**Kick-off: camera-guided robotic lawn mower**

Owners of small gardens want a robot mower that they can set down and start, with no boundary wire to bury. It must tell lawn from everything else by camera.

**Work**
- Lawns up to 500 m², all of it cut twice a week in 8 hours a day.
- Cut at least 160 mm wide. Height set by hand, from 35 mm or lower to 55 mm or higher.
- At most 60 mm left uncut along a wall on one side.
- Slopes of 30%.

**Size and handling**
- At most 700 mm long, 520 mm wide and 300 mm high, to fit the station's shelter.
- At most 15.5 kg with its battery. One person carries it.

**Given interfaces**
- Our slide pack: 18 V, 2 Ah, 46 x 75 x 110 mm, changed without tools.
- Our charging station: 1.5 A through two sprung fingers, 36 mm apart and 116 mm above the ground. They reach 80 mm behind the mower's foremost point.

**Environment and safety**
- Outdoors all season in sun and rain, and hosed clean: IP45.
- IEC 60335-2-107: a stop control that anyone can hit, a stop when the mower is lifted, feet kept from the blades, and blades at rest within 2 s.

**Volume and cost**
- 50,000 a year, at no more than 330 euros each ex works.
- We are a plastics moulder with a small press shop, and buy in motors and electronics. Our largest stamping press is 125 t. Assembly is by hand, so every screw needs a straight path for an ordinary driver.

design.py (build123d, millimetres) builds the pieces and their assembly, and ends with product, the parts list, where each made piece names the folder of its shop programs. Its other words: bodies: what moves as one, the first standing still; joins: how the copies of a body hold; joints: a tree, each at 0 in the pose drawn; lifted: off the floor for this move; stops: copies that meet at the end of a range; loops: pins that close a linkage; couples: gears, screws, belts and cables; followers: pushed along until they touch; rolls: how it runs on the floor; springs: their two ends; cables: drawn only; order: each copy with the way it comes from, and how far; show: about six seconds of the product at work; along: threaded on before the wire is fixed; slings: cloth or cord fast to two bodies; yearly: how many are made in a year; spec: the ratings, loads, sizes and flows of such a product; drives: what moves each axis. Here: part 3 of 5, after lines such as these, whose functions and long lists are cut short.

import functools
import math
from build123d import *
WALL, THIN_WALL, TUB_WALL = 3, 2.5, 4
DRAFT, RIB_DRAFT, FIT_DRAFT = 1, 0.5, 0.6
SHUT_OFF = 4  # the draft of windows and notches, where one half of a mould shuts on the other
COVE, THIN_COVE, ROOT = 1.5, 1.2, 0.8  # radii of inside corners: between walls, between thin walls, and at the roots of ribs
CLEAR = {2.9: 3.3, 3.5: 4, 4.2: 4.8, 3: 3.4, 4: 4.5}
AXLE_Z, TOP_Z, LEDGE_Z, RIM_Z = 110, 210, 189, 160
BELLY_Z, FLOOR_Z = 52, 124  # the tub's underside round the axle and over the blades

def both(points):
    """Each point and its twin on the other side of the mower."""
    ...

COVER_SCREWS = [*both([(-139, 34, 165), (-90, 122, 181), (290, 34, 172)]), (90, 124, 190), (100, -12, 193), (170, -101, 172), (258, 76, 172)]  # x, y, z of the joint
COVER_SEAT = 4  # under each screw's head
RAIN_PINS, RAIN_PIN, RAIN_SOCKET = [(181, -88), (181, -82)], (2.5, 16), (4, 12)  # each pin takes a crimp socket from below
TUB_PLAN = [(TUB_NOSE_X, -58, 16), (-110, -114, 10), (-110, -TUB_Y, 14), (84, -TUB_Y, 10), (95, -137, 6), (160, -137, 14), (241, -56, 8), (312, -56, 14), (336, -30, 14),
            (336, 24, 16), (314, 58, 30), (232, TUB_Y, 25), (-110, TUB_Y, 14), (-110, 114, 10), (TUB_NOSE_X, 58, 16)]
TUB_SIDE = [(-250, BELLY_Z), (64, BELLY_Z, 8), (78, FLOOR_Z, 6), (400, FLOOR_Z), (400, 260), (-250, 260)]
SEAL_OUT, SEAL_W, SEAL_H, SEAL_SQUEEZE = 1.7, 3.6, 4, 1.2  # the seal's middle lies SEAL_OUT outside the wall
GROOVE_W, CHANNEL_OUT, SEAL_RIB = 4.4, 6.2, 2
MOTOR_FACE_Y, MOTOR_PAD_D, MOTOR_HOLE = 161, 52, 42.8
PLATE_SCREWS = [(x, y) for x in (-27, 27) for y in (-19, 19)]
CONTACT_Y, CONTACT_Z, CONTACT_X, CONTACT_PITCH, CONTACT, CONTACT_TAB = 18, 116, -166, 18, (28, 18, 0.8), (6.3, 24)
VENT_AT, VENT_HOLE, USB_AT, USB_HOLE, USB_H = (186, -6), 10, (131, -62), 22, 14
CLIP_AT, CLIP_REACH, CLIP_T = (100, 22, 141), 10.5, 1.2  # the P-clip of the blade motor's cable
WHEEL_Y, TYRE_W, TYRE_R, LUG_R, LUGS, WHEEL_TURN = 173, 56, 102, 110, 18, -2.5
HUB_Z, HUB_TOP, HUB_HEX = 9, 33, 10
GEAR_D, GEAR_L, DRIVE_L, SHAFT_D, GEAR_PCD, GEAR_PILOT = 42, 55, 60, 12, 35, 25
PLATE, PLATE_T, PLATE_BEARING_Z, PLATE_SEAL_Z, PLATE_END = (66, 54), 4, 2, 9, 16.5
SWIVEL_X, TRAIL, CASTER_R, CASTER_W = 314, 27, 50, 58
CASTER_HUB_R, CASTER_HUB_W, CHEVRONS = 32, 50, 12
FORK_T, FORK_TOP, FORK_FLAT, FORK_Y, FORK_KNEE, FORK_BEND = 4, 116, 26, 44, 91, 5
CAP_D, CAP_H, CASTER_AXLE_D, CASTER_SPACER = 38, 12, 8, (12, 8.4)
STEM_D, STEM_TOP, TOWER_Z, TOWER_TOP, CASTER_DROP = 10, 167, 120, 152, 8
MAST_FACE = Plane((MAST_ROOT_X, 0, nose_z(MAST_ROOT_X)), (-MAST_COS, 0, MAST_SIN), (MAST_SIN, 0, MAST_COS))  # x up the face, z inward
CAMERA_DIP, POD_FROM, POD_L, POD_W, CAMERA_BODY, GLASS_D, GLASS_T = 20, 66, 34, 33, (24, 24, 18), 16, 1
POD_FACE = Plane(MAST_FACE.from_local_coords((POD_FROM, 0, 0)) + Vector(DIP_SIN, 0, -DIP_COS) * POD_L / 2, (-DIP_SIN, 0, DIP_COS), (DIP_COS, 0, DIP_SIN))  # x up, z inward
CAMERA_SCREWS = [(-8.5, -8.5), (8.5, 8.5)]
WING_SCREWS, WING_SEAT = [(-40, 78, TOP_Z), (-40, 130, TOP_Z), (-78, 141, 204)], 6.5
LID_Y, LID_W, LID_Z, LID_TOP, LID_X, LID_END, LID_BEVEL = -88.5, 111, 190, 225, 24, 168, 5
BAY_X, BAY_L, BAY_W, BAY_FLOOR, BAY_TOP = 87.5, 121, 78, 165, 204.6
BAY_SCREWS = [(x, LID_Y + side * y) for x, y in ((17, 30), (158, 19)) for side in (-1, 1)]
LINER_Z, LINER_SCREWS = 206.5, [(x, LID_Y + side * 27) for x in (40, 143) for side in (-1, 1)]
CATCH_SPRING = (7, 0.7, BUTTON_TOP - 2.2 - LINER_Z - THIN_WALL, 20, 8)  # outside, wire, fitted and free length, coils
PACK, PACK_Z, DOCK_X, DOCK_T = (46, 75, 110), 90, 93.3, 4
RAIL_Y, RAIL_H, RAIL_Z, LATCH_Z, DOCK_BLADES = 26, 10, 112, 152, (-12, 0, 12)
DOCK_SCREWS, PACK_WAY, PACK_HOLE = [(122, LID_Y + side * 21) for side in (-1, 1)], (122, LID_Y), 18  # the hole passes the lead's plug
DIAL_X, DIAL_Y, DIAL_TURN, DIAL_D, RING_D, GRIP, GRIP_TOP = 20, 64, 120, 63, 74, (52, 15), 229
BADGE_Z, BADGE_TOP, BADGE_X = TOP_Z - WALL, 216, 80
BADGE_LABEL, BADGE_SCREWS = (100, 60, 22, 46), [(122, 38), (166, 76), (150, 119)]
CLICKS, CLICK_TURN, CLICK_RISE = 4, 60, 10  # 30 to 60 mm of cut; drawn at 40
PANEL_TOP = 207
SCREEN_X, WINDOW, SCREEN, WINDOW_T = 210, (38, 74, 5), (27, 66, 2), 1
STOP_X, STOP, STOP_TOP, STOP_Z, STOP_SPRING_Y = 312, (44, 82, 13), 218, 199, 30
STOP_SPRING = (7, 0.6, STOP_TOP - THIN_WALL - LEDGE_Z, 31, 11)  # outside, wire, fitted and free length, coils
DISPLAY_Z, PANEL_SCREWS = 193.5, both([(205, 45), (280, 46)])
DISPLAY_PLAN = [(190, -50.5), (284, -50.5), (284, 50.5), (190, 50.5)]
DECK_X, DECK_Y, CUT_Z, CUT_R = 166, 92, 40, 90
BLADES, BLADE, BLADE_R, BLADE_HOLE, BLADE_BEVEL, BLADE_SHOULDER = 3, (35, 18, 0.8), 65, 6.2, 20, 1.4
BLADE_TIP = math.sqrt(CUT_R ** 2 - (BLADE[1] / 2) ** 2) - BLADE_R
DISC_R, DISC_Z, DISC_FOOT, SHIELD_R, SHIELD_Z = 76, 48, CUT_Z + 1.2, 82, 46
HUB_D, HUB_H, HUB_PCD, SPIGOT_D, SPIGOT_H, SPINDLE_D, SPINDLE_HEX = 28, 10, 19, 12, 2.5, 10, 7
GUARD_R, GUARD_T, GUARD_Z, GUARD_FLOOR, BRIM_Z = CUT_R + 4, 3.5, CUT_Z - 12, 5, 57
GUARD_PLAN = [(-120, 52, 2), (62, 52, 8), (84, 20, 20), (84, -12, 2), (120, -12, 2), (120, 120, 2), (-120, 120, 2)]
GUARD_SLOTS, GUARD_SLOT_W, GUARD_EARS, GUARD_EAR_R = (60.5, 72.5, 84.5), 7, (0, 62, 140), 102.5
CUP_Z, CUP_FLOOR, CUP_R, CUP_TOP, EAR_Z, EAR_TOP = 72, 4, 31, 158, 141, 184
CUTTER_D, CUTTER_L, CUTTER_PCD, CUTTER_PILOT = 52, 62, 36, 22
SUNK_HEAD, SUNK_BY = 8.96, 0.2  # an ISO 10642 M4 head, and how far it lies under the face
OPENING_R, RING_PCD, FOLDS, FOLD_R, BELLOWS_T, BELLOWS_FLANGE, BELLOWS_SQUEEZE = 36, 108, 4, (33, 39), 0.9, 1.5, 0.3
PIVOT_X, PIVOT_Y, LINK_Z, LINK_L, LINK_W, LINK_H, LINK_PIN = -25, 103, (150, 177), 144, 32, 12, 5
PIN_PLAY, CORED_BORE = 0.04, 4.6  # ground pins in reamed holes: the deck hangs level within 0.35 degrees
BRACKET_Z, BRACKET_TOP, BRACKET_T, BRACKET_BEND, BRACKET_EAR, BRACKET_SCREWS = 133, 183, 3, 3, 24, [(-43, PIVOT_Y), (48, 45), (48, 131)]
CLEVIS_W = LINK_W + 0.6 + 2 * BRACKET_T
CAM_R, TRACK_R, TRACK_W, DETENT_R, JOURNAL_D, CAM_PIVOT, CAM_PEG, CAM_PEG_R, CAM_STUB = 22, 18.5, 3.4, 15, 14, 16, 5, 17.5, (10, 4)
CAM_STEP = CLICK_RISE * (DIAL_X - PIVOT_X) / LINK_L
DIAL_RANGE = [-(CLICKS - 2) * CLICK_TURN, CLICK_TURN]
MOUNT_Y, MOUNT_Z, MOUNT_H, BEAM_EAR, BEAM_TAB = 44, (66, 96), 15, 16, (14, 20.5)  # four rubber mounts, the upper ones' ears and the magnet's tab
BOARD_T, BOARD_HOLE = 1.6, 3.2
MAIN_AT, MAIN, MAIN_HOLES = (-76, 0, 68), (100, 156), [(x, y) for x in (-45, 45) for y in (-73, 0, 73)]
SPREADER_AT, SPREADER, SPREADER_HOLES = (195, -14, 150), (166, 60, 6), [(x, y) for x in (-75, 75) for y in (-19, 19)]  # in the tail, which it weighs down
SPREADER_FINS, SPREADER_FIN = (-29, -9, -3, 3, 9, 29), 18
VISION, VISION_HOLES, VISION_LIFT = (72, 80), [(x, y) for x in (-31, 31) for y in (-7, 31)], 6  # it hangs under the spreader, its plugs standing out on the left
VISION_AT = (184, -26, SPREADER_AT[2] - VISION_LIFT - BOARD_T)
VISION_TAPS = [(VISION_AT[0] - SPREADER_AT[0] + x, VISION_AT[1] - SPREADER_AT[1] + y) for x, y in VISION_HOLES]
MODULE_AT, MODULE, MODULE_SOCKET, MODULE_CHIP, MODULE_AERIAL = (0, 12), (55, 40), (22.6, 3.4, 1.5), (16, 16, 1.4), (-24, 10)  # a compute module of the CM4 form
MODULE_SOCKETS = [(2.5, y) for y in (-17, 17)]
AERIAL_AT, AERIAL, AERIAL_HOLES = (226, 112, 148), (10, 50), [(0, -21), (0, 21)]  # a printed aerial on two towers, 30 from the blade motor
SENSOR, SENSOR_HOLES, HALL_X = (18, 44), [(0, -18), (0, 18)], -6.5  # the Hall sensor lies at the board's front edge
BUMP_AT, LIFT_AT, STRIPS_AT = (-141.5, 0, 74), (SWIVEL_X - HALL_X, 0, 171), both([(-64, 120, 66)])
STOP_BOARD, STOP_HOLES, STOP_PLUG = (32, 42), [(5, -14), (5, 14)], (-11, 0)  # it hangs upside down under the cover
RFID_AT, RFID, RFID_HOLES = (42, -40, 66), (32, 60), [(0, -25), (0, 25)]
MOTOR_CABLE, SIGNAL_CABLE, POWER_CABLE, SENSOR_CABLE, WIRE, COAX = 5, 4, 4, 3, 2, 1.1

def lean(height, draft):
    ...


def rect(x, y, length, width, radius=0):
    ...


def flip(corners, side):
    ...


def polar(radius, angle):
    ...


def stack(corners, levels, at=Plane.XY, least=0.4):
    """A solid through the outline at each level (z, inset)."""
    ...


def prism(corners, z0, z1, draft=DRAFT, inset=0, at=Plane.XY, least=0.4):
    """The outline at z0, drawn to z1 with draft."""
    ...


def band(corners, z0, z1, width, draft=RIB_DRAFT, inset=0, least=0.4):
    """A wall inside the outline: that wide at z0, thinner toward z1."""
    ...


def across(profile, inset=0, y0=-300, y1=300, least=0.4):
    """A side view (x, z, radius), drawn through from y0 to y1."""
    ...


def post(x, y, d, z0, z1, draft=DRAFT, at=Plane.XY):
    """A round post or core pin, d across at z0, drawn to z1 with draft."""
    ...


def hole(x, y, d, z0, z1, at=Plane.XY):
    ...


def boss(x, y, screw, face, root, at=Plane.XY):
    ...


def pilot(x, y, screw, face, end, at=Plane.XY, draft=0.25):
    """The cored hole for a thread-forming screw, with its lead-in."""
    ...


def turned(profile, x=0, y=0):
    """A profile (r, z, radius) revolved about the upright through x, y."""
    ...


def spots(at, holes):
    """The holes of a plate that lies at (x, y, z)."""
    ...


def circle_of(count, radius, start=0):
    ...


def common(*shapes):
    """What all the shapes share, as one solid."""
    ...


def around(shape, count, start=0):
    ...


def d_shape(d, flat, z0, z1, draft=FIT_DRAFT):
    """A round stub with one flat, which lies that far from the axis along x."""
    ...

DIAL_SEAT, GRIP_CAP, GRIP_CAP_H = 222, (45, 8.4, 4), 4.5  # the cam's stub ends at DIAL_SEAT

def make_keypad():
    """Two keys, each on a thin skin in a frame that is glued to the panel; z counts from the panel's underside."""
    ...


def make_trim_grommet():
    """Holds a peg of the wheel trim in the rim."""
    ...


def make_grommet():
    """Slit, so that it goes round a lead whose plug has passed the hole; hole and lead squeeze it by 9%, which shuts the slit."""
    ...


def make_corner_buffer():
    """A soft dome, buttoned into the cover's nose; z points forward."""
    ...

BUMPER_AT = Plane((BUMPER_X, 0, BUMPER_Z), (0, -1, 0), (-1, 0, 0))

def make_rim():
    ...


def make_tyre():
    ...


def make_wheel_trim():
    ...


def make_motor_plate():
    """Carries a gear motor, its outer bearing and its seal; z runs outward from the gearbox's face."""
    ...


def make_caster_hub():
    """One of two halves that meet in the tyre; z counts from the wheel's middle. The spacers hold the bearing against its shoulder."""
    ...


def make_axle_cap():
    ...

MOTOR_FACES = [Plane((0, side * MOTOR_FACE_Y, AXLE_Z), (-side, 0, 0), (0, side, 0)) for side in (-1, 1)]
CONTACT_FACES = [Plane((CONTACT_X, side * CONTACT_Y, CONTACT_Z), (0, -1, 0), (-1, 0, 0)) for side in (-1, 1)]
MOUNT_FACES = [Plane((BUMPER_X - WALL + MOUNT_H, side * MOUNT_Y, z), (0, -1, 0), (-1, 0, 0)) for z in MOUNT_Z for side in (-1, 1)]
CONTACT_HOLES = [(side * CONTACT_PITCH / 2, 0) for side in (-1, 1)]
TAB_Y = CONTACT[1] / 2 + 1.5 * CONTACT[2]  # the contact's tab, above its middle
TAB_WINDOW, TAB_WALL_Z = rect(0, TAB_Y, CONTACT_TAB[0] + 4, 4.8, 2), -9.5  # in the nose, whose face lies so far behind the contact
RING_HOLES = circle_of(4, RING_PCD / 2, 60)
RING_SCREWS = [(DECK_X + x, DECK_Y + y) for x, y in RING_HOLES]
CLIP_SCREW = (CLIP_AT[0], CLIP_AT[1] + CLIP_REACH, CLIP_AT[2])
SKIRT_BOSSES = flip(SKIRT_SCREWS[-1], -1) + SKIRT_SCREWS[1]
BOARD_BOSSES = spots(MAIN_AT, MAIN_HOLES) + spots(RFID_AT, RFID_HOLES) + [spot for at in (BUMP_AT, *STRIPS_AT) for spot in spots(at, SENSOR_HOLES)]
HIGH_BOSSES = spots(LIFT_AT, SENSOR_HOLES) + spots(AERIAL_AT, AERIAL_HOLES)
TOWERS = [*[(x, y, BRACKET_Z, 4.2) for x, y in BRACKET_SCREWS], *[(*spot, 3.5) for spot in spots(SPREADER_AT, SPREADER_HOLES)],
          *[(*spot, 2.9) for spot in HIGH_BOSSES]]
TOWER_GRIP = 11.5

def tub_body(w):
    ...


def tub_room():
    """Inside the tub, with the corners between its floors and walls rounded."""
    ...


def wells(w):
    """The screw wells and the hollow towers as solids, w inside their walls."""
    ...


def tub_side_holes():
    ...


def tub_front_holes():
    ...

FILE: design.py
def make_tub():
    floor, deck_floor, core = BELLY_Z + TUB_WALL, FLOOR_Z + TUB_WALL, tub_body(TUB_WALL / 2)
    with BuildPart() as tub:
        add([tub_body(0), stack(TUB_PLAN, [(RIM_Z, -CHANNEL_OUT), (RIM_Z - 6.5, 0.15 - CHANNEL_OUT), (RIM_Z - 7.5, 1)])])
        # pads for the wheel drives, the bumper and the charging contacts
        add([shape for face in MOTOR_FACES for shape in (post(0, 0, MOTOR_PAD_D - 1, 0, -14, -DRAFT, face), *[boss(x, y, 4.2, 0, -14, face) for x, y in PLATE_SCREWS])])
        add([post(0, 0, 12.5, 0, -14.5, -DRAFT, face) for face in MOUNT_FACES])
        add([shape for face in CONTACT_FACES for shape in (prism(rect(0, 0, CONTACT_PITCH, 2.4), 0, -12, -DRAFT, at=face),
                                                           *[boss(x, y, 3.5, 0, -12, face) for x, y in CONTACT_HOLES])])
        add(tub_room(), mode=Mode.SUBTRACT)
        add(band(TUB_PLAN, RIM_Z, RIM_Z - SEAL_H, GROOVE_W, DRAFT, -SEAL_OUT - GROOVE_W / 2), mode=Mode.SUBTRACT)
        # ribs on the floors
        ribs = [prism(rect(x, 0, 2.4, 320), floor + 5, BELLY_Z, -DRAFT) for x in (-100, -24, 14)] + [prism(rect(-48, y, 236, 2.4), floor + 5, BELLY_Z, -DRAFT) for y in (-54, 54)]
        ribs += [prism(rect(x, y, 2.4, width), deck_floor + 10, FLOOR_Z, -DRAFT) for x, y, width in ((152, -56, 170), (228, -20, 200), (270, 20, 200))]
        ribs += [prism(rect(190, y, 220, 2.4), deck_floor + 10, FLOOR_Z, -DRAFT) for y in (-33, 18)]
        add([common(rib, core) for rib in ribs])
        add([common(cone, across(TUB_SIDE, 1)) for cone in wells(0)])
        add([boss(x, y, screw, z, z - TOWER_GRIP) for x, y, z, screw in TOWERS] + [boss(x, y, 2.9, z, floor - 1) for x, y, z in BOARD_BOSSES])
        add([boss(x, y, 4.2, FLOOR_Z + 14, deck_floor - 1) for x, y in SKIRT_BOSSES] + [boss(x, y, 3.5, FLOOR_Z + 12, deck_floor - 1) for x, y in RING_SCREWS])
        add(boss(*CLIP_SCREW[:2], 4.2, CLIP_SCREW[2], deck_floor - 1))
        # the caster's tower, tied to the walls by ribs
        add(turned([(0, TOWER_Z), (9.6, TOWER_Z), (10, FLOOR_Z + 2), (9.5, TOWER_TOP), (0, TOWER_TOP)], SWIVEL_X))
        stay = prism(rect(26.5, 0, 39, 2.4), TOWER_TOP - 8, deck_floor - 1, -DRAFT)
        add([common(stay.rotate(Axis.Z, angle).moved(Pos(SWIVEL_X, 0)), core) for angle in (0, 70, 180, 290)])
        cuts = wells(WALL) + [hole(x, y, CLEAR[4.2], z - 5, z + 1) for x, y, z in COVER_SCREWS]
        cuts += [pilot(x, y, screw, z, z - TOWER_GRIP) for x, y, z, screw in TOWERS] + [pilot(x, y, 2.9, z, floor + 0.5, draft=FIT_DRAFT) for x, y, z in BOARD_BOSSES]
        cuts += [pilot(*CLIP_SCREW[:2], 4.2, CLIP_SCREW[2], deck_floor + 1)]
        cuts += [pilot(x, y, 4.2, FLOOR_Z, FLOOR_Z + 11.5) for x, y in SKIRT_BOSSES] + [pilot(x, y, 3.5, FLOOR_Z, FLOOR_Z + 10) for x, y in RING_SCREWS]
        cuts += [post(DECK_X, DECK_Y, 2 * OPENING_R, deck_floor + 0.5, FLOOR_Z - 1, -DRAFT), hole(*VENT_AT, VENT_HOLE, deck_floor + 0.5, FLOOR_Z - 1),
                 hole(*USB_AT, USB_HOLE, deck_floor + 0.5, FLOOR_Z - 1)]
        seats = [(6.4, TOWER_Z), (5.98, TOWER_Z + 0.7), (5.98, TOWER_Z + 9.5), (5.6, TOWER_Z + 9.5), (5.5, (TOWER_Z + TOWER_TOP) / 2)]  # for two 10 x 12 x 10 bushes
        cuts += [turned([(0, TOWER_Z), *seats, *[(r, TOWER_Z + TOWER_TOP - z) for r, z in seats[-2::-1]], (0, TOWER_TOP)], SWIVEL_X)]
        add(cuts + sum(tub_side_holes(), []) + tub_front_holes(), mode=Mode.SUBTRACT)
    return tub.part


def make_main_seal():
    with BuildPart() as seal:
        add(band(TUB_PLAN, 0, SEAL_H, SEAL_W, DRAFT, -SEAL_OUT - SEAL_W / 2))
    return seal.part


def make_charging_contact():
    """Its tab is a 6.3 x 0.8 blade terminal, which passes through the tub's nose."""
    width, height, t = CONTACT
    with BuildPart() as contact:
        add(prism(rect(0, 0, width, height, 3), 0, t, 0))
        section = [(0, t), (TAB_Y + t / 2, t, 2 * t), (TAB_Y + t / 2, -CONTACT_TAB[1]), (TAB_Y - t / 2, -CONTACT_TAB[1]), (TAB_Y - t / 2, 0, t), (0, 0)]
        add(prism(section, -CONTACT_TAB[0] / 2, CONTACT_TAB[0] / 2, 0, at=Plane.YZ))
        with Locations(*CONTACT_HOLES):
            Hole(CLEAR[3.5] / 2)
    return contact.part


def make_contact_seal():
    """A plug on the tab, which the contact holds in its window."""
    with BuildPart() as seal:
        add([stack(TAB_WINDOW, [(TAB_WALL_Z, -0.2), (TAB_WALL_Z - 4, -0.1), (TAB_WALL_Z - 5, 0.5)]), stack(TAB_WINDOW, [(TAB_WALL_Z, -1), (-1, 0.8)])])
        add(prism(rect(0, TAB_Y, CONTACT_TAB[0] - 0.2, CONTACT[2] - 0.2), 0, -16, 0), mode=Mode.SUBTRACT)
    return seal.part


def spreader_section():
    """Across its length: (y, z), with the fins on top."""
    _, width, t = SPREADER
    fins = [point for y in SPREADER_FINS for point in ((y - 1, t), (y - 1, t + SPREADER_FIN), (y + 1, t + SPREADER_FIN), (y + 1, t))]
    return [*fins[1:-1], (width / 2, 0), (-width / 2, 0)]


def make_heat_spreader():
    with BuildPart() as spreader:
        add(prism(spreader_section(), -SPREADER[0] / 2, SPREADER[0] / 2, 0, at=Plane.YZ))
        with Locations(*SPREADER_HOLES):
            Hole(CLEAR[3.5] / 2)
        with Locations(*VISION_TAPS):
            Hole(3 / 2)  # tapped M3
    return spreader.part


def board(outline, holes):
    with BuildPart() as plate:
        add(prism(outline, 0, BOARD_T, 0))
        with Locations(*holes):
            Hole(BOARD_HOLE / 2)
    return plate.part


def make_main_board():
    return board(rect(0, 0, *MAIN), MAIN_HOLES)


def make_vision_board():
    return board(rect(0, 0, *VISION), VISION_HOLES)


def make_display_board():
    return board(DISPLAY_PLAN, PANEL_SCREWS)


def make_stop_board():
    return board(rect(0, 0, *STOP_BOARD), STOP_HOLES)


def make_sensor_board():
    return board(rect(0, 0, *SENSOR), SENSOR_HOLES)


# ---------------------------------------------------------------- Height setting

TONGUE = CLEVIS_W / 2 - BRACKET_T - BRACKET_BEND  # half the flat between the bracket's ears
BRACKET_PLAN = [(-51, PIVOT_Y - TONGUE, 4), (-5, PIVOT_Y - TONGUE, 2), (-5, 36, 10), (57, 36, 6),
                (57, 140, 6), (30, 140, 10), (6, PIVOT_Y + TONGUE, 10), (-51, PIVOT_Y + TONGUE, 4)]
PEG_TURN = 210


def stop_slot():
    """The arc in which the cam's peg runs, and whose ends stop the dial."""
    with BuildSketch() as slot:
        with Locations((DIAL_X, DIAL_Y)):
            SlotArc(CenterArc((0, 0), CAM_PEG_R, PEG_TURN + DIAL_RANGE[0], DIAL_RANGE[1] - DIAL_RANGE[0], mode=Mode.PRIVATE), CAM_PEG + 0.2)
    return slot.sketch


def make_height_bracket():
    top, half = BRACKET_Z + BRACKET_T, CLEVIS_W / 2
    section = [(PIVOT_Y - half, 200), (PIVOT_Y - half, BRACKET_Z, BRACKET_BEND + BRACKET_T), (PIVOT_Y + half, BRACKET_Z, BRACKET_BEND + BRACKET_T), (PIVOT_Y + half, 200)]
    with BuildPart() as bracket:
        add(prism(section, -60, 0, 0, at=Plane.YZ).cut(prism(section, -60, 0, 0, BRACKET_T, Plane.YZ)))
        add(across(rect(PIVOT_X, BRACKET_TOP - 50, BRACKET_EAR, 100, 6)), mode=Mode.INTERSECT)
        add(prism(BRACKET_PLAN, BRACKET_Z, top, 0))
        add([hole(PIVOT_X, z, LINK_PIN, 0, -200, Plane.XZ) for z in LINK_Z], mode=Mode.SUBTRACT)
        extrude(stop_slot(), amount=top, mode=Mode.SUBTRACT)
        with Locations(*BRACKET_SCREWS):
            Hole(CLEAR[4.2] / 2)
        with Locations((DIAL_X, DIAL_Y)):
            Hole(CAM_PIVOT / 2 + 0.15)
        with Locations((DIAL_X + DETENT_R, DIAL_Y)):
            Hole(5 / 2)  # tapped M5 for the detent
    return bracket.part


CAM_Z = BRACKET_Z + BRACKET_T


def make_height_cam():
    """Its track lifts the lower link's follower by CAM_STEP a click, and is level at each click, so that the deck's weight doesn't turn it; z as in the mower."""
    def section(angle):
        clicks = (angle - 90) / CLICK_TURN
        rise = LINK_Z[0] - LINK_PIN / 2 - 0.05 + CAM_STEP * (clicks - math.sin(math.tau * clicks) / math.tau)
        slim = lean(rise - CAM_Z, DRAFT)
        return Wire.make_polygon([(*polar(r, angle), z) for r, z in ((inner, CAM_Z + 2), (outer, CAM_Z + 2), (outer - slim, rise), (inner + slim, rise))])

    r, shoulder, inner, outer = CAM_PIVOT / 2, 197.8, TRACK_R - TRACK_W / 2, TRACK_R + TRACK_W / 2
    first, last = 90 - DIAL_RANGE[1] - 15, 90 - DIAL_RANGE[0] + 15
    ends = [prism(rect(TRACK_R, 0, 8, 0.6), CAM_Z + 1, CAM_Z + 30, -2).rotate(Axis.Z, angle) for angle in (first, last)]
    with BuildPart() as cam:
        add(turned([(0, BRACKET_Z - 1), (r - 0.5, BRACKET_Z - 1), (r - 0.05, BRACKET_Z), (r, CAM_Z),
                    (CAM_R, CAM_Z), (CAM_R - 0.1, CAM_Z + 3.5), (r + 0.9, CAM_Z + 3.5, 1), (r + 0.1, shoulder),
                    (JOURNAL_D / 2 + 0.13, shoulder), (JOURNAL_D / 2 - 0.02, TOP_Z - 1), (JOURNAL_D / 2 - 0.6, TOP_Z), (0, TOP_Z)]))
        add(Solid.make_loft([section(angle) for angle in range(first, last + 1, 5)]).cut(*ends))
        add([d_shape(*CAM_STUB, TOP_Z - 1, DIAL_SEAT).rotate(Axis.Z, DIAL_TURN), post(*polar(CAM_PEG_R, PEG_TURN), CAM_PEG + 0.1, CAM_Z, BRACKET_Z, RIB_DRAFT)])
        add([post(0, 0, 10.6, BRACKET_Z - 1, TOP_Z - 2.5, 0.7), pilot(0, 0, 2.9, DIAL_SEAT, TOP_Z, draft=DRAFT)], mode=Mode.SUBTRACT)
        add([turned([(0, CAM_Z), (1.62, CAM_Z), (0.3, CAM_Z + 1.1), (0, CAM_Z + 1.1)], *polar(DETENT_R, (k - 1) * CLICK_TURN)) for k in range(CLICKS)], mode=Mode.SUBTRACT)
    return cam.part


LINK_CRANK = DECK_Y - PIVOT_Y
LINK_PLAN = [(x, y + side * LINK_W / 2, r) for side, order in ((-1, 1), (1, -1))
             for x, y, r in [(-8, 0, 1), (64, 0, 30), (124, LINK_CRANK, 30), (LINK_L + 8, LINK_CRANK, 1)][::order]]
FOLLOWER_X, FOLLOWER_L, FOLLOWER_OUT = DIAL_X - PIVOT_X, 24, 8


def link_bores(d):
    return [hole(x, 0, d, 60, -60, Plane.XZ) for x in (0, LINK_L)] + [hole(FOLLOWER_X, 0, LINK_PIN - 0.06, 60, FOLLOWER_OUT + LINK_W / 2 - FOLLOWER_L, Plane.XZ)]


def make_link(bore=LINK_PIN):
    """An H section with a barrel at each end and a socket for the follower."""
    half = LINK_H / 2
    with BuildPart() as link:
        add(stack(LINK_PLAN, [(-half, 0.06), (0, 0), (half, 0.06)]))
        add(across(rect(LINK_L / 2, 0, LINK_L + LINK_H, LINK_H, half - 0.01)), mode=Mode.INTERSECT)
        barrels = [hole(x, 0, LINK_H - 0.6, 40, -40, Plane.XZ) for x in (0, LINK_L)] + [hole(FOLLOWER_X, 0, LINK_H - 1.5, 40, -2.5, Plane.XZ)]
        add([common(prism(LINK_PLAN, side * (half + 1), side * 1.5, inset=3), prism(rect(LINK_L / 2, 0, LINK_L, 100), -10, 10, 0)).cut(*barrels) for side in (-1, 1)],
            mode=Mode.SUBTRACT)
        add(link_bores(bore), mode=Mode.SUBTRACT)
    return link.part


PIN_GRIP = CLEVIS_W + 0.5


def pin_profile(r=(LINK_PIN - PIN_PLAY) / 2):
    return [(0, -1.5), (4, -1.5), (4, 0), (r, 0), (r, PIN_GRIP), (2, PIN_GRIP), (2, PIN_GRIP + 0.75),
            (r, PIN_GRIP + 0.75), (r, PIN_GRIP + 2.2), (r - 0.4, PIN_GRIP + 2.6), (0, PIN_GRIP + 2.6)]


def make_link_pin():
    """Grooved for a DIN 6799 clip 4."""
    with BuildPart() as pin:
        add(turned(pin_profile()))
    return pin.part


# ---------------------------------------------------------------- Cutting deck; x and y count from the spindle

EAR_X = PIVOT_X + LINK_L - DECK_X
MOTOR_HOLES, SHIELD_HOLES = [circle_of(3, CUTTER_PCD / 2, start) for start in (0, 60)]  # three of the motor's six tapped holes fix it, and three take the shield
GUARD_HOLES = [polar(GUARD_EAR_R, angle) for angle in GUARD_EARS]


def cup_room(w):
    return post(0, 0, 2 * (CUP_R - w + lean(CUP_TOP + 1 - EAR_Z, RIB_DRAFT)), CUP_TOP + 1, CUP_Z + w * CUP_FLOOR / WALL, RIB_DRAFT)


def cup_bores(d):
    return [hole(EAR_X, z, d, 60, -60, Plane.XZ) for z in LINK_Z]


def make_motor_cup(bore=LINK_PIN):
    side_view = across([(EAR_X - 7.3, EAR_Z), (-20, EAR_Z), (-20, CUP_TOP), (-29, CUP_TOP), (EAR_X + 10, EAR_TOP, 5), (EAR_X - 6.6, EAR_TOP, 5)])
    with BuildPart() as cup:
        add(turned([(0, CUP_Z), (CUP_R + 0.4 - lean(EAR_Z - CUP_Z, 0.7), CUP_Z, 1.5), (CUP_R + 0.4, EAR_Z), (CUP_R + 0.2, CUP_TOP), (0, CUP_TOP)]))
        ears = [prism(rect(-40, side * (LINK_W / 2 + 1.75), 60, 3.3), EAR_Z, EAR_TOP + 1, RIB_DRAFT)
                for side in (-1, 1)] + [prism(rect(EAR_X + 10.5, 0, 3, LINK_W + 3), EAR_Z, EAR_TOP + 1, RIB_DRAFT)]
        add([common(ear, side_view) for ear in ears])
        add([cup_room(WALL), *cup_bores(bore)], mode=Mode.SUBTRACT)
        Hole(CUTTER_PILOT / 2 + 0.1)
        with Locations(*SHIELD_HOLES):
            Hole(CLEAR[4] / 2)
        with Locations(*[Pos(x, y, CUP_Z) * Rot(180, 0, 0) for x, y in MOTOR_HOLES]):
            CounterSinkHole(CLEAR[4] / 2, SUNK_HEAD / 2 + SUNK_BY, CUP_FLOOR + 1, 90)
    return cup.part


SEAL_Z = CUP_Z - 9  # the spindle's seal


def bead(r, z):
    """A narrow ridge that squeezes a flange of the bellows."""
    return [(r - 0.9, z), (r - 0.6, z + BELLOWS_SQUEEZE), (r + 0.6, z + BELLOWS_SQUEEZE), (r + 0.9, z)]


def guard_ears(z0, z1):
    return [prism(rect(GUARD_EAR_R - 1.5, 0, 13, 10, 3), z0, z1).rotate(Axis.Z, angle) for angle in GUARD_EARS]

def make_blade_shield():
    """Its bead clamps the bellows to the cup; it holds a 10 x 22 x 7 seal, and its brim carries the guard."""
    seat, under, rim = CUP_Z - BELLOWS_FLANGE, CUP_Z - 3.5, GUARD_R + GUARD_T
    brim = [(77, 59), (80, 58.5), (80, BRIM_Z - 2.5), (SHIELD_R - 0.2, BRIM_Z - 2.5), (SHIELD_R - 0.05, BRIM_Z, COVE), (GUARD_R - 2.6, BRIM_Z, ROOT),
            (GUARD_R - 2.5, BRIM_Z - 2.5), (GUARD_R - 0.4, BRIM_Z - 2.5), (GUARD_R - 0.2, BRIM_Z), (rim, BRIM_Z), (rim - 0.1, BRIM_Z + WALL), (81, BRIM_Z + WALL), (77, 61)]
    with BuildPart() as shield:
        add(turned([(6, CUP_Z), (23.5, CUP_Z), (23.6, seat), *bead(26.5, seat), (42, seat, 6), (SHIELD_R - 0.1, 60, 3), (SHIELD_R, BRIM_Z), (SHIELD_R - 0.2, SHIELD_Z),
                    (SHIELD_R - 3, SHIELD_Z), (SHIELD_R - 3.3, 57.3, 2), (41.5, seat - 3.3, 3), (25, seat - 3.3), (23, under),
                    (14, under), (13.9, SEAL_Z - 0.3), (11.4, SEAL_Z - 0.3), (10.98, SEAL_Z + 0.4), (10.98, SEAL_Z + 7), (6, SEAL_Z + 7)]))
        add([common(turned(brim), prism(GUARD_PLAN, BRIM_Z - 3, BRIM_Z + 5, 0)), *guard_ears(BRIM_Z, BRIM_Z + WALL)])
        add([boss(x, y, 3.5, BRIM_Z + 13, BRIM_Z + 1) for x, y in GUARD_HOLES])
        add([pilot(x, y, 3.5, BRIM_Z, BRIM_Z + 10.8) for x, y in GUARD_HOLES], mode=Mode.SUBTRACT)
        with Locations(*SHIELD_HOLES):
            Hole(CLEAR[4] / 2)
    return shield.part


def guard_bowl(inside):
    """The guard's outer or inner face, all round; it leans, as the slots in its wall are shut off on it."""
    r, floor = GUARD_R + GUARD_T * (not inside), GUARD_Z + GUARD_FLOOR * inside
    return turned([(0, floor), (r - lean(BRIM_Z - floor, SHUT_OFF), floor, 1 if inside else 3), (r, BRIM_Z), (0, BRIM_Z)])


def make_blade_guard():
    """A wall round the blade tips on the mower's narrow side, and bars under them that run the way it drives."""
    with BuildPart() as guard:
        add([common(guard_bowl(False), prism(GUARD_PLAN, BRIM_Z, GUARD_Z)), *guard_ears(BRIM_Z, BRIM_Z - WALL)])
        add(guard_bowl(True), mode=Mode.SUBTRACT)
        for y in GUARD_SLOTS:
            end = math.sqrt((GUARD_R - 3) ** 2 - (y + GUARD_SLOT_W / 2) ** 2)
            add(prism(rect(-GUARD_R / 2 - 2.5, y, GUARD_R, GUARD_SLOT_W, 1), GUARD_Z - 1, BRIM_Z - 6), mode=Mode.SUBTRACT)
            add(prism(rect(end / 2 + 1.25, y, end - 2.5, GUARD_SLOT_W, 1), GUARD_Z - 1, GUARD_Z + GUARD_FLOOR + 1), mode=Mode.SUBTRACT)
        with Locations(*GUARD_HOLES):
            Hole(CLEAR[3.5] / 2)
    return guard.part


def fold_line(shift):
    """The bellows' wall from its lower flange to its upper one, shifted outward."""
    low, high = CUP_Z + 1.5, FLOOR_Z - BELLOWS_FLANGE - 3
    return [(FOLD_R[1 - k % 2] + shift, low + (high - low) * k / (2 * FOLDS), 1.6 + shift * (1 - k % 2 * 2) / 1.4) for k in range(2 * FOLDS + 1)]


def make_bellows():
    half, foot, top = 0.7 * BELLOWS_T, CUP_Z - BELLOWS_FLANGE, FLOOR_Z
    with BuildPart() as bellows:
        add(turned([(24, foot), (FOLD_R[1] - 1, foot), *fold_line(half)[:-1], (FOLD_R[1] + half, top - BELLOWS_FLANGE - 3),
                    (FOLD_R[1] + half, top - BELLOWS_FLANGE), (48, top - BELLOWS_FLANGE), (48, top), (FOLD_R[1] - half, top),
                    (FOLD_R[1] - half, top - BELLOWS_FLANGE - 3), *fold_line(-half)[-2:0:-1],
                    (FOLD_R[1] - half, CUP_Z + 1.5), (FOLD_R[1] - 2, foot + BELLOWS_FLANGE), (24, foot + BELLOWS_FLANGE)]))
    return bellows.part


def make_bellows_ring():
    seat = FLOOR_Z - BELLOWS_FLANGE
    with BuildPart() as ring:
        add(turned([(41.2, FLOOR_Z - 11), (43.8, FLOOR_Z - 11), (44, FLOOR_Z - 4, THIN_COVE), (51.4, FLOOR_Z - 4), (51.5, FLOOR_Z), (48.5, FLOOR_Z), (48.4, seat, ROOT),
                    *bead(46, seat)[::-1], (41, seat)]))
        add([post(x, y, 10, FLOOR_Z, FLOOR_Z - 4) for x, y in RING_HOLES])
        with Locations(*RING_HOLES):
            Hole(CLEAR[3.5] / 2)
    return ring.part


def make_blade_hub():
    """An axial screw draws it up the spindle's hexagon, against the shoulder; z counts from the face that the disc lies on."""
    with BuildPart() as hub:
        add(turned([(0, -SPIGOT_H), (SPIGOT_D / 2 - 0.5, -SPIGOT_H), (SPIGOT_D / 2, 0.5 - SPIGOT_H), (SPIGOT_D / 2, 0),
                    (HUB_D / 2 - 0.5, 0), (HUB_D / 2, 0.5), (HUB_D / 2, HUB_H - 0.5), (HUB_D / 2 - 0.5, HUB_H), (0, HUB_H)]))
        add([hexagon(SPINDLE_HEX + 0.05, -SPIGOT_H, HUB_H), post(0, 0, SPINDLE_HEX + 1.4, HUB_H, HUB_H - 1, 45)], mode=Mode.SUBTRACT)
        with Locations(*circle_of(3, HUB_PCD / 2, 60)):
            Hole(4 / 2)  # tapped M4
    return hub.part


def make_blade_disc():
    top = DISC_Z + WALL
    with BuildPart() as disc:
        add(turned([(SPIGOT_D / 2 + 0.1, top), (DISC_R - 0.2, top, 3), (DISC_R, DISC_FOOT + 1.5),
                    (DISC_R - 3, DISC_FOOT + 1.5), (DISC_R - 3.2, DISC_Z, 1), (SPIGOT_D / 2 + 0.1, DISC_Z)]))
        add(around(prism(rect(46, 0, 56, 2), DISC_Z + 1, DISC_FOOT + 2.5), 2 * BLADES))
        add([post(x, y, 11, DISC_FOOT, DISC_Z + 1, -DRAFT) for x, y in circle_of(BLADES, BLADE_R)])
        add([hole(x, y, 4.98, DISC_FOOT, DISC_Z) for x, y in circle_of(BLADES, BLADE_R)], mode=Mode.SUBTRACT)  # M4 inserts
        with Locations(*circle_of(3, HUB_PCD / 2, 60)):
            Hole(CLEAR[4] / 2)
    return disc.part


def blade_outline():
    return rect(BLADE_TIP - BLADE[0] / 2, 0, *BLADE[:2], 0.5)


def make_blade():
    """Bevelled along both sides, as the disc turns either way."""
    half, t = BLADE[1] / 2, BLADE[2]
    run = t / math.tan(math.radians(BLADE_BEVEL))
    with BuildPart() as blade:
        add(prism(blade_outline(), 0, t, 0))
        add(prism([(-half, 0), (half, 0), (half - run, t), (run - half, t)], -40, 40, 0, at=Plane.YZ), mode=Mode.INTERSECT)
        Hole(BLADE_HOLE / 2)
    return blade.part


def tube(outer, inner, length):
    with BuildPart() as sleeve:
        with BuildSketch():
            Circle(outer / 2)
            Circle(inner / 2, mode=Mode.SUBTRACT)
        extrude(amount=length)
    return sleeve.part


def make_inner_spacer():
    return tube(*CASTER_SPACER, CASTER_HUB_W - 14)


def make_outer_spacer():
    return tube(*CASTER_SPACER, FORK_Y - FORK_T - CASTER_HUB_W / 2)


def spring(outer, wire, fitted, free, coils):
    return tube(outer, outer - 2 * wire, fitted)


def make_stop_spring():
    return spring(*STOP_SPRING)


def make_catch_spring():
    return spring(*CATCH_SPRING)


# ---------------------------------------------------------------- Standard parts

TAPPING_HEAD = {2.9: (5.5, 2.41), 3.5: (6.6, 2.9), 4.2: (8, 3.49)}
BUTTON_HEAD = {4: (7.6, 2.2, 2.5), 6: (10.5, 3.3, 4)}  # diameter, height, key


def shank(d, length):
    return [(0, -length), (0.39 * d, -length), (d / 2, 0.12 * d - length), (d / 2, 0)]


def hexagon(across_flats, z0, z1):
    return prism(circle_of(6, across_flats / math.sqrt(3)), z0, z1, 0)


def cross(d, top):
    return around(prism(rect(0, 0, 0.85 * d, 0.2 * d), top - 0.45 * d, top + 1, 0), 4)[:2]


@functools.cache
def make_tapping_screw(d, length):
    head, height = TAPPING_HEAD[d]
    with BuildPart() as screw:
        add(turned([(0, -length), (0.1 * d, -length), (d / 2, 0.8 * d - length), (d / 2, 0), (head / 2, 0), (head / 2, 0.58 * height), (0.325 * head, height), (0, height)]))
        add(cross(d, height), mode=Mode.SUBTRACT)
    return screw.part


@functools.cache
def make_button_screw(d, length):
    head, height, key = BUTTON_HEAD[d]
    with BuildPart() as screw:
        add(turned([*shank(d, length), (head / 2, 0), (head / 2, 0.15 * height), (0.454 * head, 0.4 * height), (0.21 * head, height), (0, height)]))
        add(hexagon(key, 0.4 * height, height), mode=Mode.SUBTRACT)
    return screw.part


@functools.cache
def make_cap_screw(length):
    with BuildPart() as screw:
        add(turned([*shank(4, length), (3.5, 0), (3.5, 3.6), (3.15, 4), (0, 4)]))
        add(hexagon(3, 1.8, 4), mode=Mode.SUBTRACT)
    return screw.part


@functools.cache
def make_pan_screw(length):
    with BuildPart() as screw:
        add(turned([*shank(3, length), (2.8, 0), (2.8, 1.08), (1.6, 2.4), (0, 2.4)]))
        add(cross(3, 2.4), mode=Mode.SUBTRACT)
    return screw.part


@functools.cache
def make_sealing_screw(d, length):
    """A pan head with a flange, in whose groove an O-ring is captive; the flange itself bears on the work. The O-ring isn't drawn."""
    with BuildPart() as screw:
        add([make_tapping_screw(d, length), hole(0, 0, TAPPING_HEAD[d][0] + 1, 0, 1)])
    return screw.part


@functools.cache
def make_socket_screw(length):
    """A 4.2 screw for plastics with a button head and a hexagon socket."""
    with BuildPart() as screw:
        add([make_button_screw(4, length - 4), turned([(0, -length), (0.42, -length), (2.1, 3.4 - length), (2.1, 0), (0, 0)])])
    return screw.part


@functools.cache
def make_sunk_screw(length):
    with BuildPart() as screw:
        add(turned([*shank(4, length)[:3], (2, 2 - SUNK_HEAD / 2), (SUNK_HEAD / 2, 0), (0, 0)]))
        add(hexagon(2.5, -1.76, 0), mode=Mode.SUBTRACT)
    return screw.part


def make_flange_screw():
    with BuildPart() as screw:
        add([make_button_screw(4, 12), hole(0, 0, 9.4, 0, 0.8)])
    return screw.part


def make_flange_nut():
    """DIN 6926 M8, with a nylon insert."""
    with BuildPart() as nut:
        add([make_nut(8, 13, 7, 2.4), turned([(4, 0), (8.95, 0), (8.95, 1.2), (6, 2.4), (4, 2.4)])])
    return nut.part


@functools.cache
def make_rain_socket():
    d, length = RAIN_SOCKET
    with BuildPart() as contact:
        add(hole(0, 0, d, 0, length))
        add(hole(0, 0, RAIN_PIN[0] - 0.02, length, length - 6), mode=Mode.SUBTRACT)
    return contact.part


def make_blade_screw():
    with BuildPart() as screw:
        add(turned([*shank(4, 5.5), (3, 0), (3, BLADE_SHOULDER), (5, BLADE_SHOULDER), (5, BLADE_SHOULDER + 1.2), (3.2, BLADE_SHOULDER + 2.4), (0, BLADE_SHOULDER + 2.4)]))
        add(cross(4, BLADE_SHOULDER + 2.4), mode=Mode.SUBTRACT)
    return screw.part


@functools.cache
def make_nut(d, flats, height, collar=0):
    """With a collar, it has a nylon insert."""
    r, edge = flats / 2, 0.06 * flats
    with BuildPart() as nut:
        add(common(hexagon(flats, 0, height), turned([(0, 0), (r, 0), (1.17 * r, edge), (1.17 * r, height - edge), (r, height), (0, height)])))
        if collar:
            add(turned([(0, height), (0.94 * r, height), (0.8 * r, height + collar), (0, height + collar)]))
        Hole(d / 2)
    return nut.part


@functools.cache
def make_e_clip(groove, outside, t):
    with BuildPart() as clip:
        add(tube(outside, groove, t))
        add(prism(rect(outside / 2, 0, outside, 0.84 * groove), 0, t, 0), mode=Mode.SUBTRACT)
    return clip.part


@functools.cache
def make_dowel(d, length, edge=0.5):
    with BuildPart() as pin:
        Cylinder(d / 2, length, align=(Align.CENTER, Align.CENTER, Align.MIN))
        chamfer(pin.edges().filter_by(GeomType.CIRCLE), edge)
    return pin.part


@functools.cache
def make_grooved_pin(d, length):
    """ISO 8745: the ridges beside its three grooves bite into the hole."""
    with BuildPart() as pin:
        add(make_dowel(d, length))
        add(around(prism([(0.38 * d, 0), (0.6 * d, -0.12 * d), (0.6 * d, 0.12 * d)], length / 2, length, 0), 3), mode=Mode.SUBTRACT)
    return pin.part


def make_magnet(d, length):
    return make_dowel(d, length, 0.17)


def make_cable_clip():
    """A nylon P-clip; the cable runs along y above the origin."""
    r, bend, end = (MOTOR_CABLE + CLIP_T) / 2, 1 + CLIP_T / 2, CLIP_REACH + 5
    middle, upper = r + CLIP_T / 2, 1.5 * CLIP_T + 0.2
    fall = math.degrees(math.asin((middle - upper - bend) / (r + bend)))
    knee = polar(r + bend, fall)[0]
    with BuildPart() as clip:
        with BuildLine(Plane.XZ) as path:
            Line((end, CLIP_T / 2), (0, CLIP_T / 2))
            CenterArc((0, middle), r, -90, -270 - fall)
            CenterArc((knee, upper + bend), bend, 180 - fall, 90 + fall)
            Line((knee, upper), (end, upper))
        with BuildSketch(Plane((end, 0, CLIP_T / 2), (0, 1, 0), (-1, 0, 0))):
            Rectangle(10, CLIP_T)
        sweep(path=path.line)
        with Locations((CLIP_REACH, 0)):
            Hole(4.4 / 2)
        fillet(clip.edges().filter_by(Axis.Z).group_by(Axis.X)[-1], 4)
    return clip.part


@functools.cache
def make_insert(length):
    with BuildPart() as insert:
        add(hole(0, 0, 5, 0, -length))
        Hole(4 / 2)
    return insert.part


@functools.cache
def make_ring(outer, inner, length):
    """A bearing's ring, a washer or a spacer."""
    return tube(outer, inner, length)


@functools.cache
def make_sealed_outer():
    """A 608-2RS bearing's outer ring with its two seals."""
    with BuildPart() as ring:
        add(turned([(11, 0), (11, 7), (9.6, 7), (9.6, 6.8), (6.2, 6.8), (6.2, 5.53), (8, 5.53), (8, 1.47), (6.2, 1.47), (6.2, 0.2), (9.6, 0.2), (9.6, 0)]))
    return ring.part


@functools.cache
def make_sealed_inner():
    with BuildPart() as ring:
        add(turned([(4, 0), (6.15, 0), (6.15, 1.5), (7.97, 1.5), (7.97, 5.5), (6.15, 5.5), (6.15, 7), (4, 7)]))
    return ring.part


@functools.cache
def make_o_ring(bore, cord):
    with BuildPart() as ring:
        Torus((bore + cord) / 2, cord / 2)
    return ring.part


@functools.cache
def make_shaft_seal(d):
    """Type A, d x 22 x 7, its air side on z = 0."""
    r, h, w = d / 2, (22 - d) / 2, 7
    ring = [(0.93, 0), (1, 0.1), (1, 0.9), (0.93, 1), (0.76, 1), (0.72, 0.95), (0.72, 0.28)]
    lip = [(0.3, 0.28), (0.25, 0.42), (0.3, 0.56), (0.41, 0.66), (0.36, 0.8), (0.36, 0.88), (0.3, 0.95), (0.23, 0.95), (0, 0.72), (0.205, 0.28), (0.22, 0)]
    with BuildPart() as seal:
        add(turned([(r + a * h, b * w) for a, b in ring] + [(r + a * w, b * w) for a, b in lip]))
    return seal.part


@functools.cache
def make_bush():
    with BuildPart() as bush:
        add(turned([(5, -9), (5.55, -9), (6, -8.2), (6, 0), (9, 0), (9, 1, 0.2), (5.3, 1), (5, 0.7)]))
    return bush.part


def snap_in(d, head):
    """A fitting for a hole of d in the tub's floor: a head with a groove for its O-ring, and four barbed legs."""
    r = d / 2 - 0.1
    with BuildPart() as fitting:
        add(turned([(0, -head), (r + 3.6, -head, 1.5), (r + 3.6, 0), (r + 2.5, 0), (r + 2.5, -1.15), (r + 0.6, -1.15),
                    (r + 0.6, 0), (r, 0), (r, TUB_WALL), (r + 0.5, TUB_WALL), (r - 0.5, TUB_WALL + 3),
                    (r - 1.2, TUB_WALL + 3), (r - 1.2, -2), (0, -2)]))
        add(around(prism(rect(0, 0, d + 2, 1.6), 0.5, TUB_WALL + 4, 0), 4)[:2], mode=Mode.SUBTRACT)
    return fitting.part


def make_vent():
    return snap_in(VENT_HOLE, 4)


def make_usb_socket():
    with BuildPart() as socket:
        add([snap_in(USB_HOLE, 7), prism(rect(0, 0, 15, 8), -3, USB_H, 0)])
    return socket.part


@functools.cache
def make_mount_stud():
    with BuildPart() as plate:
        add(turned([*shank(4, 10), (7.2, 0), (7.2, 1.5), (0, 1.5)]))
    return plate.part


@functools.cache
def make_mount_rubber():
    with BuildPart() as rubber:
        add(hole(0, 0, 15, 1.5, MOUNT_H - 1.5))
    return rubber.part


def make_detent_body():
    with BuildPart() as body:
        add(turned([(0, -12), (2.1, -12), (2.5, -11.6), (2.5, -0.4), (2.1, 0), (1.46, 0), (1.46, -0.18), (1.55, -0.18), (1.55, -7.4), (0, -7.4)]))
        add(prism(rect(0, 0, 10, 0.8), -12, -11.1, 0), mode=Mode.SUBTRACT)
    return body.part


def make_detent_ball():
    with BuildPart() as ball:
        with Locations((0, 0, -0.6)):
            Sphere(1.5)
    return ball.part


# ---------------------------------------------------------------- Bought units

SHAFT_SHOULDER, SHAFT_END = WHEEL_Y + HUB_Z - MOTOR_FACE_Y, WHEEL_Y + HUB_TOP - 0.3 - MOTOR_FACE_Y


@functools.cache
def make_gear_motor():
    """A 42 mm gearbox face: four M4 on 35, pilot 25."""
    r, end = GEAR_D / 2, -GEAR_L - DRIVE_L
    with BuildPart() as motor:
        add(turned([(0, end), (r - 1.5, end), (r - 0.3, end + 1.2), (r - 0.3, -GEAR_L), (r, -GEAR_L), (r, 0),
                    (GEAR_PILOT / 2, 0), (GEAR_PILOT / 2, PLATE_BEARING_Z), (9, PLATE_BEARING_Z), (9, 0.5),
                    (SHAFT_D / 2 + 0.05, 0.5), (SHAFT_D / 2 + 0.05, -20), (0, -20)]))
        add([hole(x, y, 4, 0, -8) for x, y in circle_of(4, GEAR_PCD / 2)], mode=Mode.SUBTRACT)
    return motor.part


@functools.cache
def make_gear_shaft():
    with BuildPart() as shaft:
        add([hole(0, 0, SHAFT_D, -19.9, SHAFT_SHOULDER), hexagon(HUB_HEX, SHAFT_SHOULDER, SHAFT_END)])
        add(hole(0, 0, 6, SHAFT_END, SHAFT_END - 17), mode=Mode.SUBTRACT)
    return shaft.part


def make_blade_motor():
    """Its face lies on z = 0, with the shaft pointing down."""
    r = CUTTER_D / 2
    with BuildPart() as motor:
        add(turned([(SPINDLE_D / 2 + 0.05, -2), (CUTTER_PILOT / 2, -2), (CUTTER_PILOT / 2, 0), (r - 1, 0), (r, 1),
                    (r, CUTTER_L - 2), (r - 2, CUTTER_L), (0, CUTTER_L), (0, 50), (SPINDLE_D / 2 + 0.05, 50)]))
        add([hole(x, y, 4, 0, 10) for x, y in MOTOR_HOLES + SHIELD_HOLES], mode=Mode.SUBTRACT)
    return motor.part


SPINDLE_SHOULDER = DISC_Z + WALL + HUB_H - CUP_Z - CUP_FLOOR
SPINDLE_END = SPINDLE_SHOULDER - HUB_H - SPIGOT_H + 0.5


def make_blade_shaft():
    with BuildPart() as shaft:
        add([hole(0, 0, SPINDLE_D - 0.02, 49.9, SPINDLE_SHOULDER), hexagon(SPINDLE_HEX, SPINDLE_END, SPINDLE_SHOULDER)])
        add(hole(0, 0, 4, SPINDLE_END, SPINDLE_END + 14), mode=Mode.SUBTRACT)
    return shaft.part


DOCK_TOP = BAY_FLOOR + DOCK_T


def make_pack_dock():
    """Two hooked rails, a block for the blades and a pocket for the pack's latch; its lead leaves under the flange."""
    lip = DOCK_X - RAIL_H + 0.2
    with BuildPart() as dock:
        add([prism(rect(DOCK_X + DOCK_T / 2 - 0.2, LID_Y, DOCK_T - 0.4, 2 * RAIL_Y + 8), PACK_Z + 2, DOCK_TOP, 0),
             prism(rect(DOCK_X + 22, LID_Y, 44, 2 * RAIL_Y + 8), BAY_FLOOR, DOCK_TOP, 0)])
        rail = [(DOCK_X, RAIL_Y + 4), (lip, RAIL_Y + 4), (lip, RAIL_Y - 3.7), (lip + 5, RAIL_Y - 3.7), (lip + 5, RAIL_Y + 0.3), (DOCK_X, RAIL_Y + 0.3)]
        add([prism([(x, LID_Y + side * y) for x, y in rail], RAIL_Z, DOCK_TOP, 0) for side in (-1, 1)])
        add(prism(rect((DOCK_X + lip) / 2, LID_Y, DOCK_X - lip, 2 * RAIL_Y + 8), PACK_Z + 2, RAIL_Z, 0))
        add(prism(rect(DOCK_X, LID_Y, 5, 21), LATCH_Z - 8, LATCH_Z + 0.2, 0), mode=Mode.SUBTRACT)
        with Locations(*DOCK_SCREWS):
            Hole(CLEAR[2.9] / 2)
    return dock.part


@functools.cache
def make_dock_blade():
    with BuildPart() as blade:
        add(across([(-3, 0), (3, 0), (3, 12, 2), (-3, 12, 2)], 0, -0.4, 0.4))
    return blade.part


def make_pack():
    """The cells' case, the tower with its two rails and the slots of its terminals, and the shoulder with the latch's button."""
    face, top = DOCK_X - 0.3, PACK_Z + PACK[2]
    case = face - RAIL_H
    tower = [(case - 1, RAIL_Y - 4), (face - 4, RAIL_Y - 4), (face - 4, RAIL_Y), (face, RAIL_Y)]
    with BuildPart() as pack:
        add(prism(rect((case + face - PACK[0]) / 2, LID_Y, PACK[0] - RAIL_H, PACK[1], 6), PACK_Z, top, 0))
        fillet(pack.edges().group_by(Axis.Z)[0] + pack.edges().group_by(Axis.Z)[-1], 4)
        add(prism([(x, LID_Y + y) for x, y in tower + flip(tower[::-1], -1)], RAIL_Z + 0.5, DOCK_TOP + 1, 0))
        add(across([(case - 1, DOCK_TOP), (face, DOCK_TOP), (face, top - 10, 4), (case - 1, top - 4)], 0, LID_Y - RAIL_Y - 4, LID_Y + RAIL_Y + 4))
        add(prism(rect(0, 0, 30, 14, 4), 0, 3, 10, at=Plane((face, LID_Y, DOCK_TOP + 10), (0, 1, 0), (1, 0, 0))))
        add(across([(face, LATCH_Z - 6), (face + 1.1, LATCH_Z - 1), (face + 1.1, LATCH_Z), (face, LATCH_Z)], 0, LID_Y - 10, LID_Y + 10))
        add([prism(rect(DOCK_X - RAIL_H / 2, LID_Y + y, 7, 0.8), RAIL_Z, RAIL_Z + 14, 0) for y in DOCK_BLADES], mode=Mode.SUBTRACT)
    return pack.part


def make_camera():
    """It looks along z."""
    with BuildPart() as camera:
        add([prism(rect(0, 0, *CAMERA_BODY[:2], 3), 0, -CAMERA_BODY[2], 0), hole(0, 0, GLASS_D, 0, 0.6), hole(0, 0, 14, 0, WALL - GLASS_T - 0.2)])  # M12 lens
        add([hole(u, -v, 3, 0, -7) for u, v in CAMERA_SCREWS], mode=Mode.SUBTRACT)
    return camera.part


def make_camera_glass():
    with BuildPart() as glass:
        add(hole(0, 0, GLASS_D, 0, GLASS_T))
    return glass.part


def make_screen():
    with BuildPart() as screen:
        add(prism(rect(0, 0, SCREEN[0] + 5, SCREEN[1] + 4), 0, PANEL_TOP - WALL - DISPLAY_Z - BOARD_T - 0.2, 0))
    return screen.part


def make_encoder():
    """An EC11 encoder; its seat lies on z = 0."""
    with BuildPart() as body:
        add([prism(rect(0, 0, 12, 13.2, 0.8), -6.5, 0, 0), hole(0, 0, 7, 0, 5)])
        add(hole(0, 0, 6.06, -3, 5), mode=Mode.SUBTRACT)
    return body.part


def make_encoder_shaft():
    with BuildPart() as shaft:
        teeth = [polar(r, (k + shift) * 20) for k in range(18) for r, shift in ((2.99, 0), (2.99, 0.2), (2.65, 0.6))]
        add([hole(0, 0, 6, -3, 8), prism(teeth, 8, 15, 0)])
        add(prism(rect(0, 0, 1, 8), 8.5, 15, 0), mode=Mode.SUBTRACT)
    return shaft.part


def make_rfid_reader():
    with BuildPart() as reader:
        add([board(rect(0, 0, *RFID, 2), RFID_HOLES), prism(rect(0, 0, RFID[0] - 4, 40, 8), BOARD_T, 5, 0)])
    return reader.part


@functools.cache
def make_strip_sensor():
    with BuildPart() as module:
        add([board(rect(0, 0, *SENSOR, 2), SENSOR_HOLES), prism(rect(0, 0, SENSOR[0] - 4, 24, 2), BOARD_T, 5, 0)])
    return module.part


MODULE_H = MODULE_SOCKET[2] + BOARD_T + MODULE_CHIP[2]


def make_compute_module():
    """It stands on two 100-pole sockets, with its processor on top."""
    deck = MODULE_SOCKET[2] + BOARD_T
    with BuildPart() as module:
        add([prism(rect(x, y, *MODULE_SOCKET[:2]), 0, MODULE_SOCKET[2], 0) for x, y in MODULE_SOCKETS])
        add([prism(rect(0, 0, *MODULE, 3), MODULE_SOCKET[2], deck, 0), prism(rect(0, 0, *MODULE_CHIP[:2]), deck, MODULE_H, 0)])
    return module.part


def make_thermal_pad():
    """Drawn as it is sold; the processor squeezes it by a quarter."""
    with BuildPart() as pad:
        add(prism(rect(0, 0, *MODULE_CHIP[:2]), 0, VISION_LIFT - MODULE_H + 0.5, 0))
    return pad.part


def make_aerial():
    return board(rect(0, 0, *AERIAL, 1), AERIAL_HOLES)


# ---------------------------------------------------------------- Assembly

UP, FORWARD, SIDEWAYS = Rot(180, 0, 0), Rot(0, 90, 0), Rot(-90, 0, 0)  # a screw that points up; z along x; z along y
WHEELS = [Plane((0, side * WHEEL_Y, AXLE_Z), (-side, 0, 0), (0, side, 0)).location * Rot(0, 0, WHEEL_TURN) for side in (-1, 1)]
DRIVES = [face.location for face in MOTOR_FACES]
CASTER = [Plane((SWIVEL_X + TRAIL, 0, CASTER_R), (1, 0, 0), (0, side, 0)).location for side in (-1, 1)]
DECK, DIAL, MAST, POD, BUMPER = Pos(DECK_X, DECK_Y), Pos(DIAL_X, DIAL_Y), MAST_FACE.location, POD_FACE.location, BUMPER_AT.location
BLADE_PLACES = [DECK * Rot(0, 0, k * 360 / BLADES) * Pos(BLADE_R, 0) for k in range(BLADES)]
PIN_PLACES = [Pos(x, y - half, z) * SIDEWAYS for x, y, half in ((PIVOT_X, PIVOT_Y, CLEVIS_W / 2), (PIVOT_X + LINK_L, DECK_Y, CLEVIS_W / 2 + 0.1)) for z in LINK_Z]
MODULE_PLACE = Pos(VISION_AT) * Pos(*MODULE_AT, BOARD_T)
HUB_AT = DECK * Pos(0, 0, DISC_Z + WALL)
STOP_AT = Pos(STOP_X, 0, LEDGE_Z - WALL) * UP
# Where a cap screw or a sealing screw bears
GEARBOX_SEATS = [drive * Pos(x, y, PLATE_T) for drive in DRIVES for x, y in circle_of(4, GEAR_PCD / 2)]
SHIELD_SEATS = [DECK * Pos(x, y, CUP_Z - 3.5) * UP for x, y in SHIELD_HOLES]
COVER_SEATS = [Pos(x, y, z - COVER_SEAT) * UP for x, y, z in COVER_SCREWS]
WING_SEATS = [Pos(x, y, z - WING_SEAT) * UP for x, y, z in both(WING_SCREWS)]
BADGE_SEATS, BAY_SEATS, LINER_SEATS = [[Pos(x, y, z) * UP for x, y in screws]
                                       for screws, z in ((BADGE_SCREWS, BADGE_Z - WALL), (BAY_SCREWS, LEDGE_Z - WALL), (LINER_SCREWS, LINER_Z))]

if __name__ == "__main__":
    rim, tyre, trim, plate, link, pin, blade = make_rim(), make_tyre(), make_wheel_trim(), make_motor_plate(), make_link(), make_link_pin(), make_blade()
    hub, cap, spacer, buffer, contact = make_caster_hub(), make_axle_cap(), make_outer_spacer(), make_corner_buffer(), make_charging_contact()
    sensor, keypad, stop_spring, grommet, contact_seal = make_sensor_board(), make_keypad(), make_stop_spring(), make_grommet(), make_contact_seal()
    trim_grommet = make_trim_grommet()
    assembly = Compound(children=[
        Pos() * make_tub(),  # Tub-1
        Pos(0, 0, RIM_Z - SEAL_H) * make_main_seal(),  # Main seal-1
        Pos(*VENT_AT, FLOOR_Z) * make_vent(),  # Vent-1
        Pos(*VENT_AT, FLOOR_Z - 0.4) * make_o_ring(VENT_HOLE + 1, 1.5),  # Vent O-ring-1
        Pos(*USB_AT, FLOOR_Z) * make_usb_socket(),  # USB socket-1
        Pos(*USB_AT, FLOOR_Z - 0.4) * make_o_ring(USB_HOLE + 1, 1.5),  # USB O-ring-1
        *[face.location * contact for face in CONTACT_FACES],  # Charging contact
        *[face.location * Pos(x, y, CONTACT[2]) * make_tapping_screw(3.5, 9.5) for face in CONTACT_FACES for x, y in CONTACT_HOLES],  # Contact screw
        *[face.location * contact_seal for face in CONTACT_FACES],  # Contact seal
        Pos(MAIN_AT) * make_main_board(),  # Main board-1
        *[Pos(at) * sensor for at in (BUMP_AT, LIFT_AT)],  # Sensor board
        *[Pos(at) * make_strip_sensor() for at in STRIPS_AT],  # Strip sensor
        Pos(RFID_AT) * make_rfid_reader(),  # RFID reader-1
        *[Pos(x, y, z + BOARD_T) * make_tapping_screw(2.9, 9.5) for x, y, z in BOARD_BOSSES + HIGH_BOSSES],  # Board screw
        Pos(CLIP_AT) * Rot(0, 0, 90) * make_cable_clip(),  # Cable clip-1
        Pos(CLIP_SCREW) * Pos(0, 0, 2 * CLIP_T + 0.2) * make_tapping_screw(4.2, 13),  # Clip screw-1
        Pos(SPREADER_AT) * make_heat_spreader(),  # Heat spreader-1
        *[Pos(x, y, z + SPREADER[2]) * make_tapping_screw(3.5, 13) for x, y, z in spots(SPREADER_AT, SPREADER_HOLES)],  # Spreader screw
        MODULE_PLACE * make_compute_module(),  # Compute module-1
        MODULE_PLACE * Pos(0, 0, VISION_LIFT) * UP * make_thermal_pad(),  # Thermal pad-1
        *[Pos(x, y, z + BOARD_T) * make_ring(6, 3.2, VISION_LIFT) for x, y, z in spots(VISION_AT, VISION_HOLES)],  # Board spacer
        Pos(VISION_AT) * make_vision_board(),  # Vision board-1
        *[Pos(spot) * UP * make_pan_screw(12) for spot in spots(VISION_AT, VISION_HOLES)],  # Vision screw
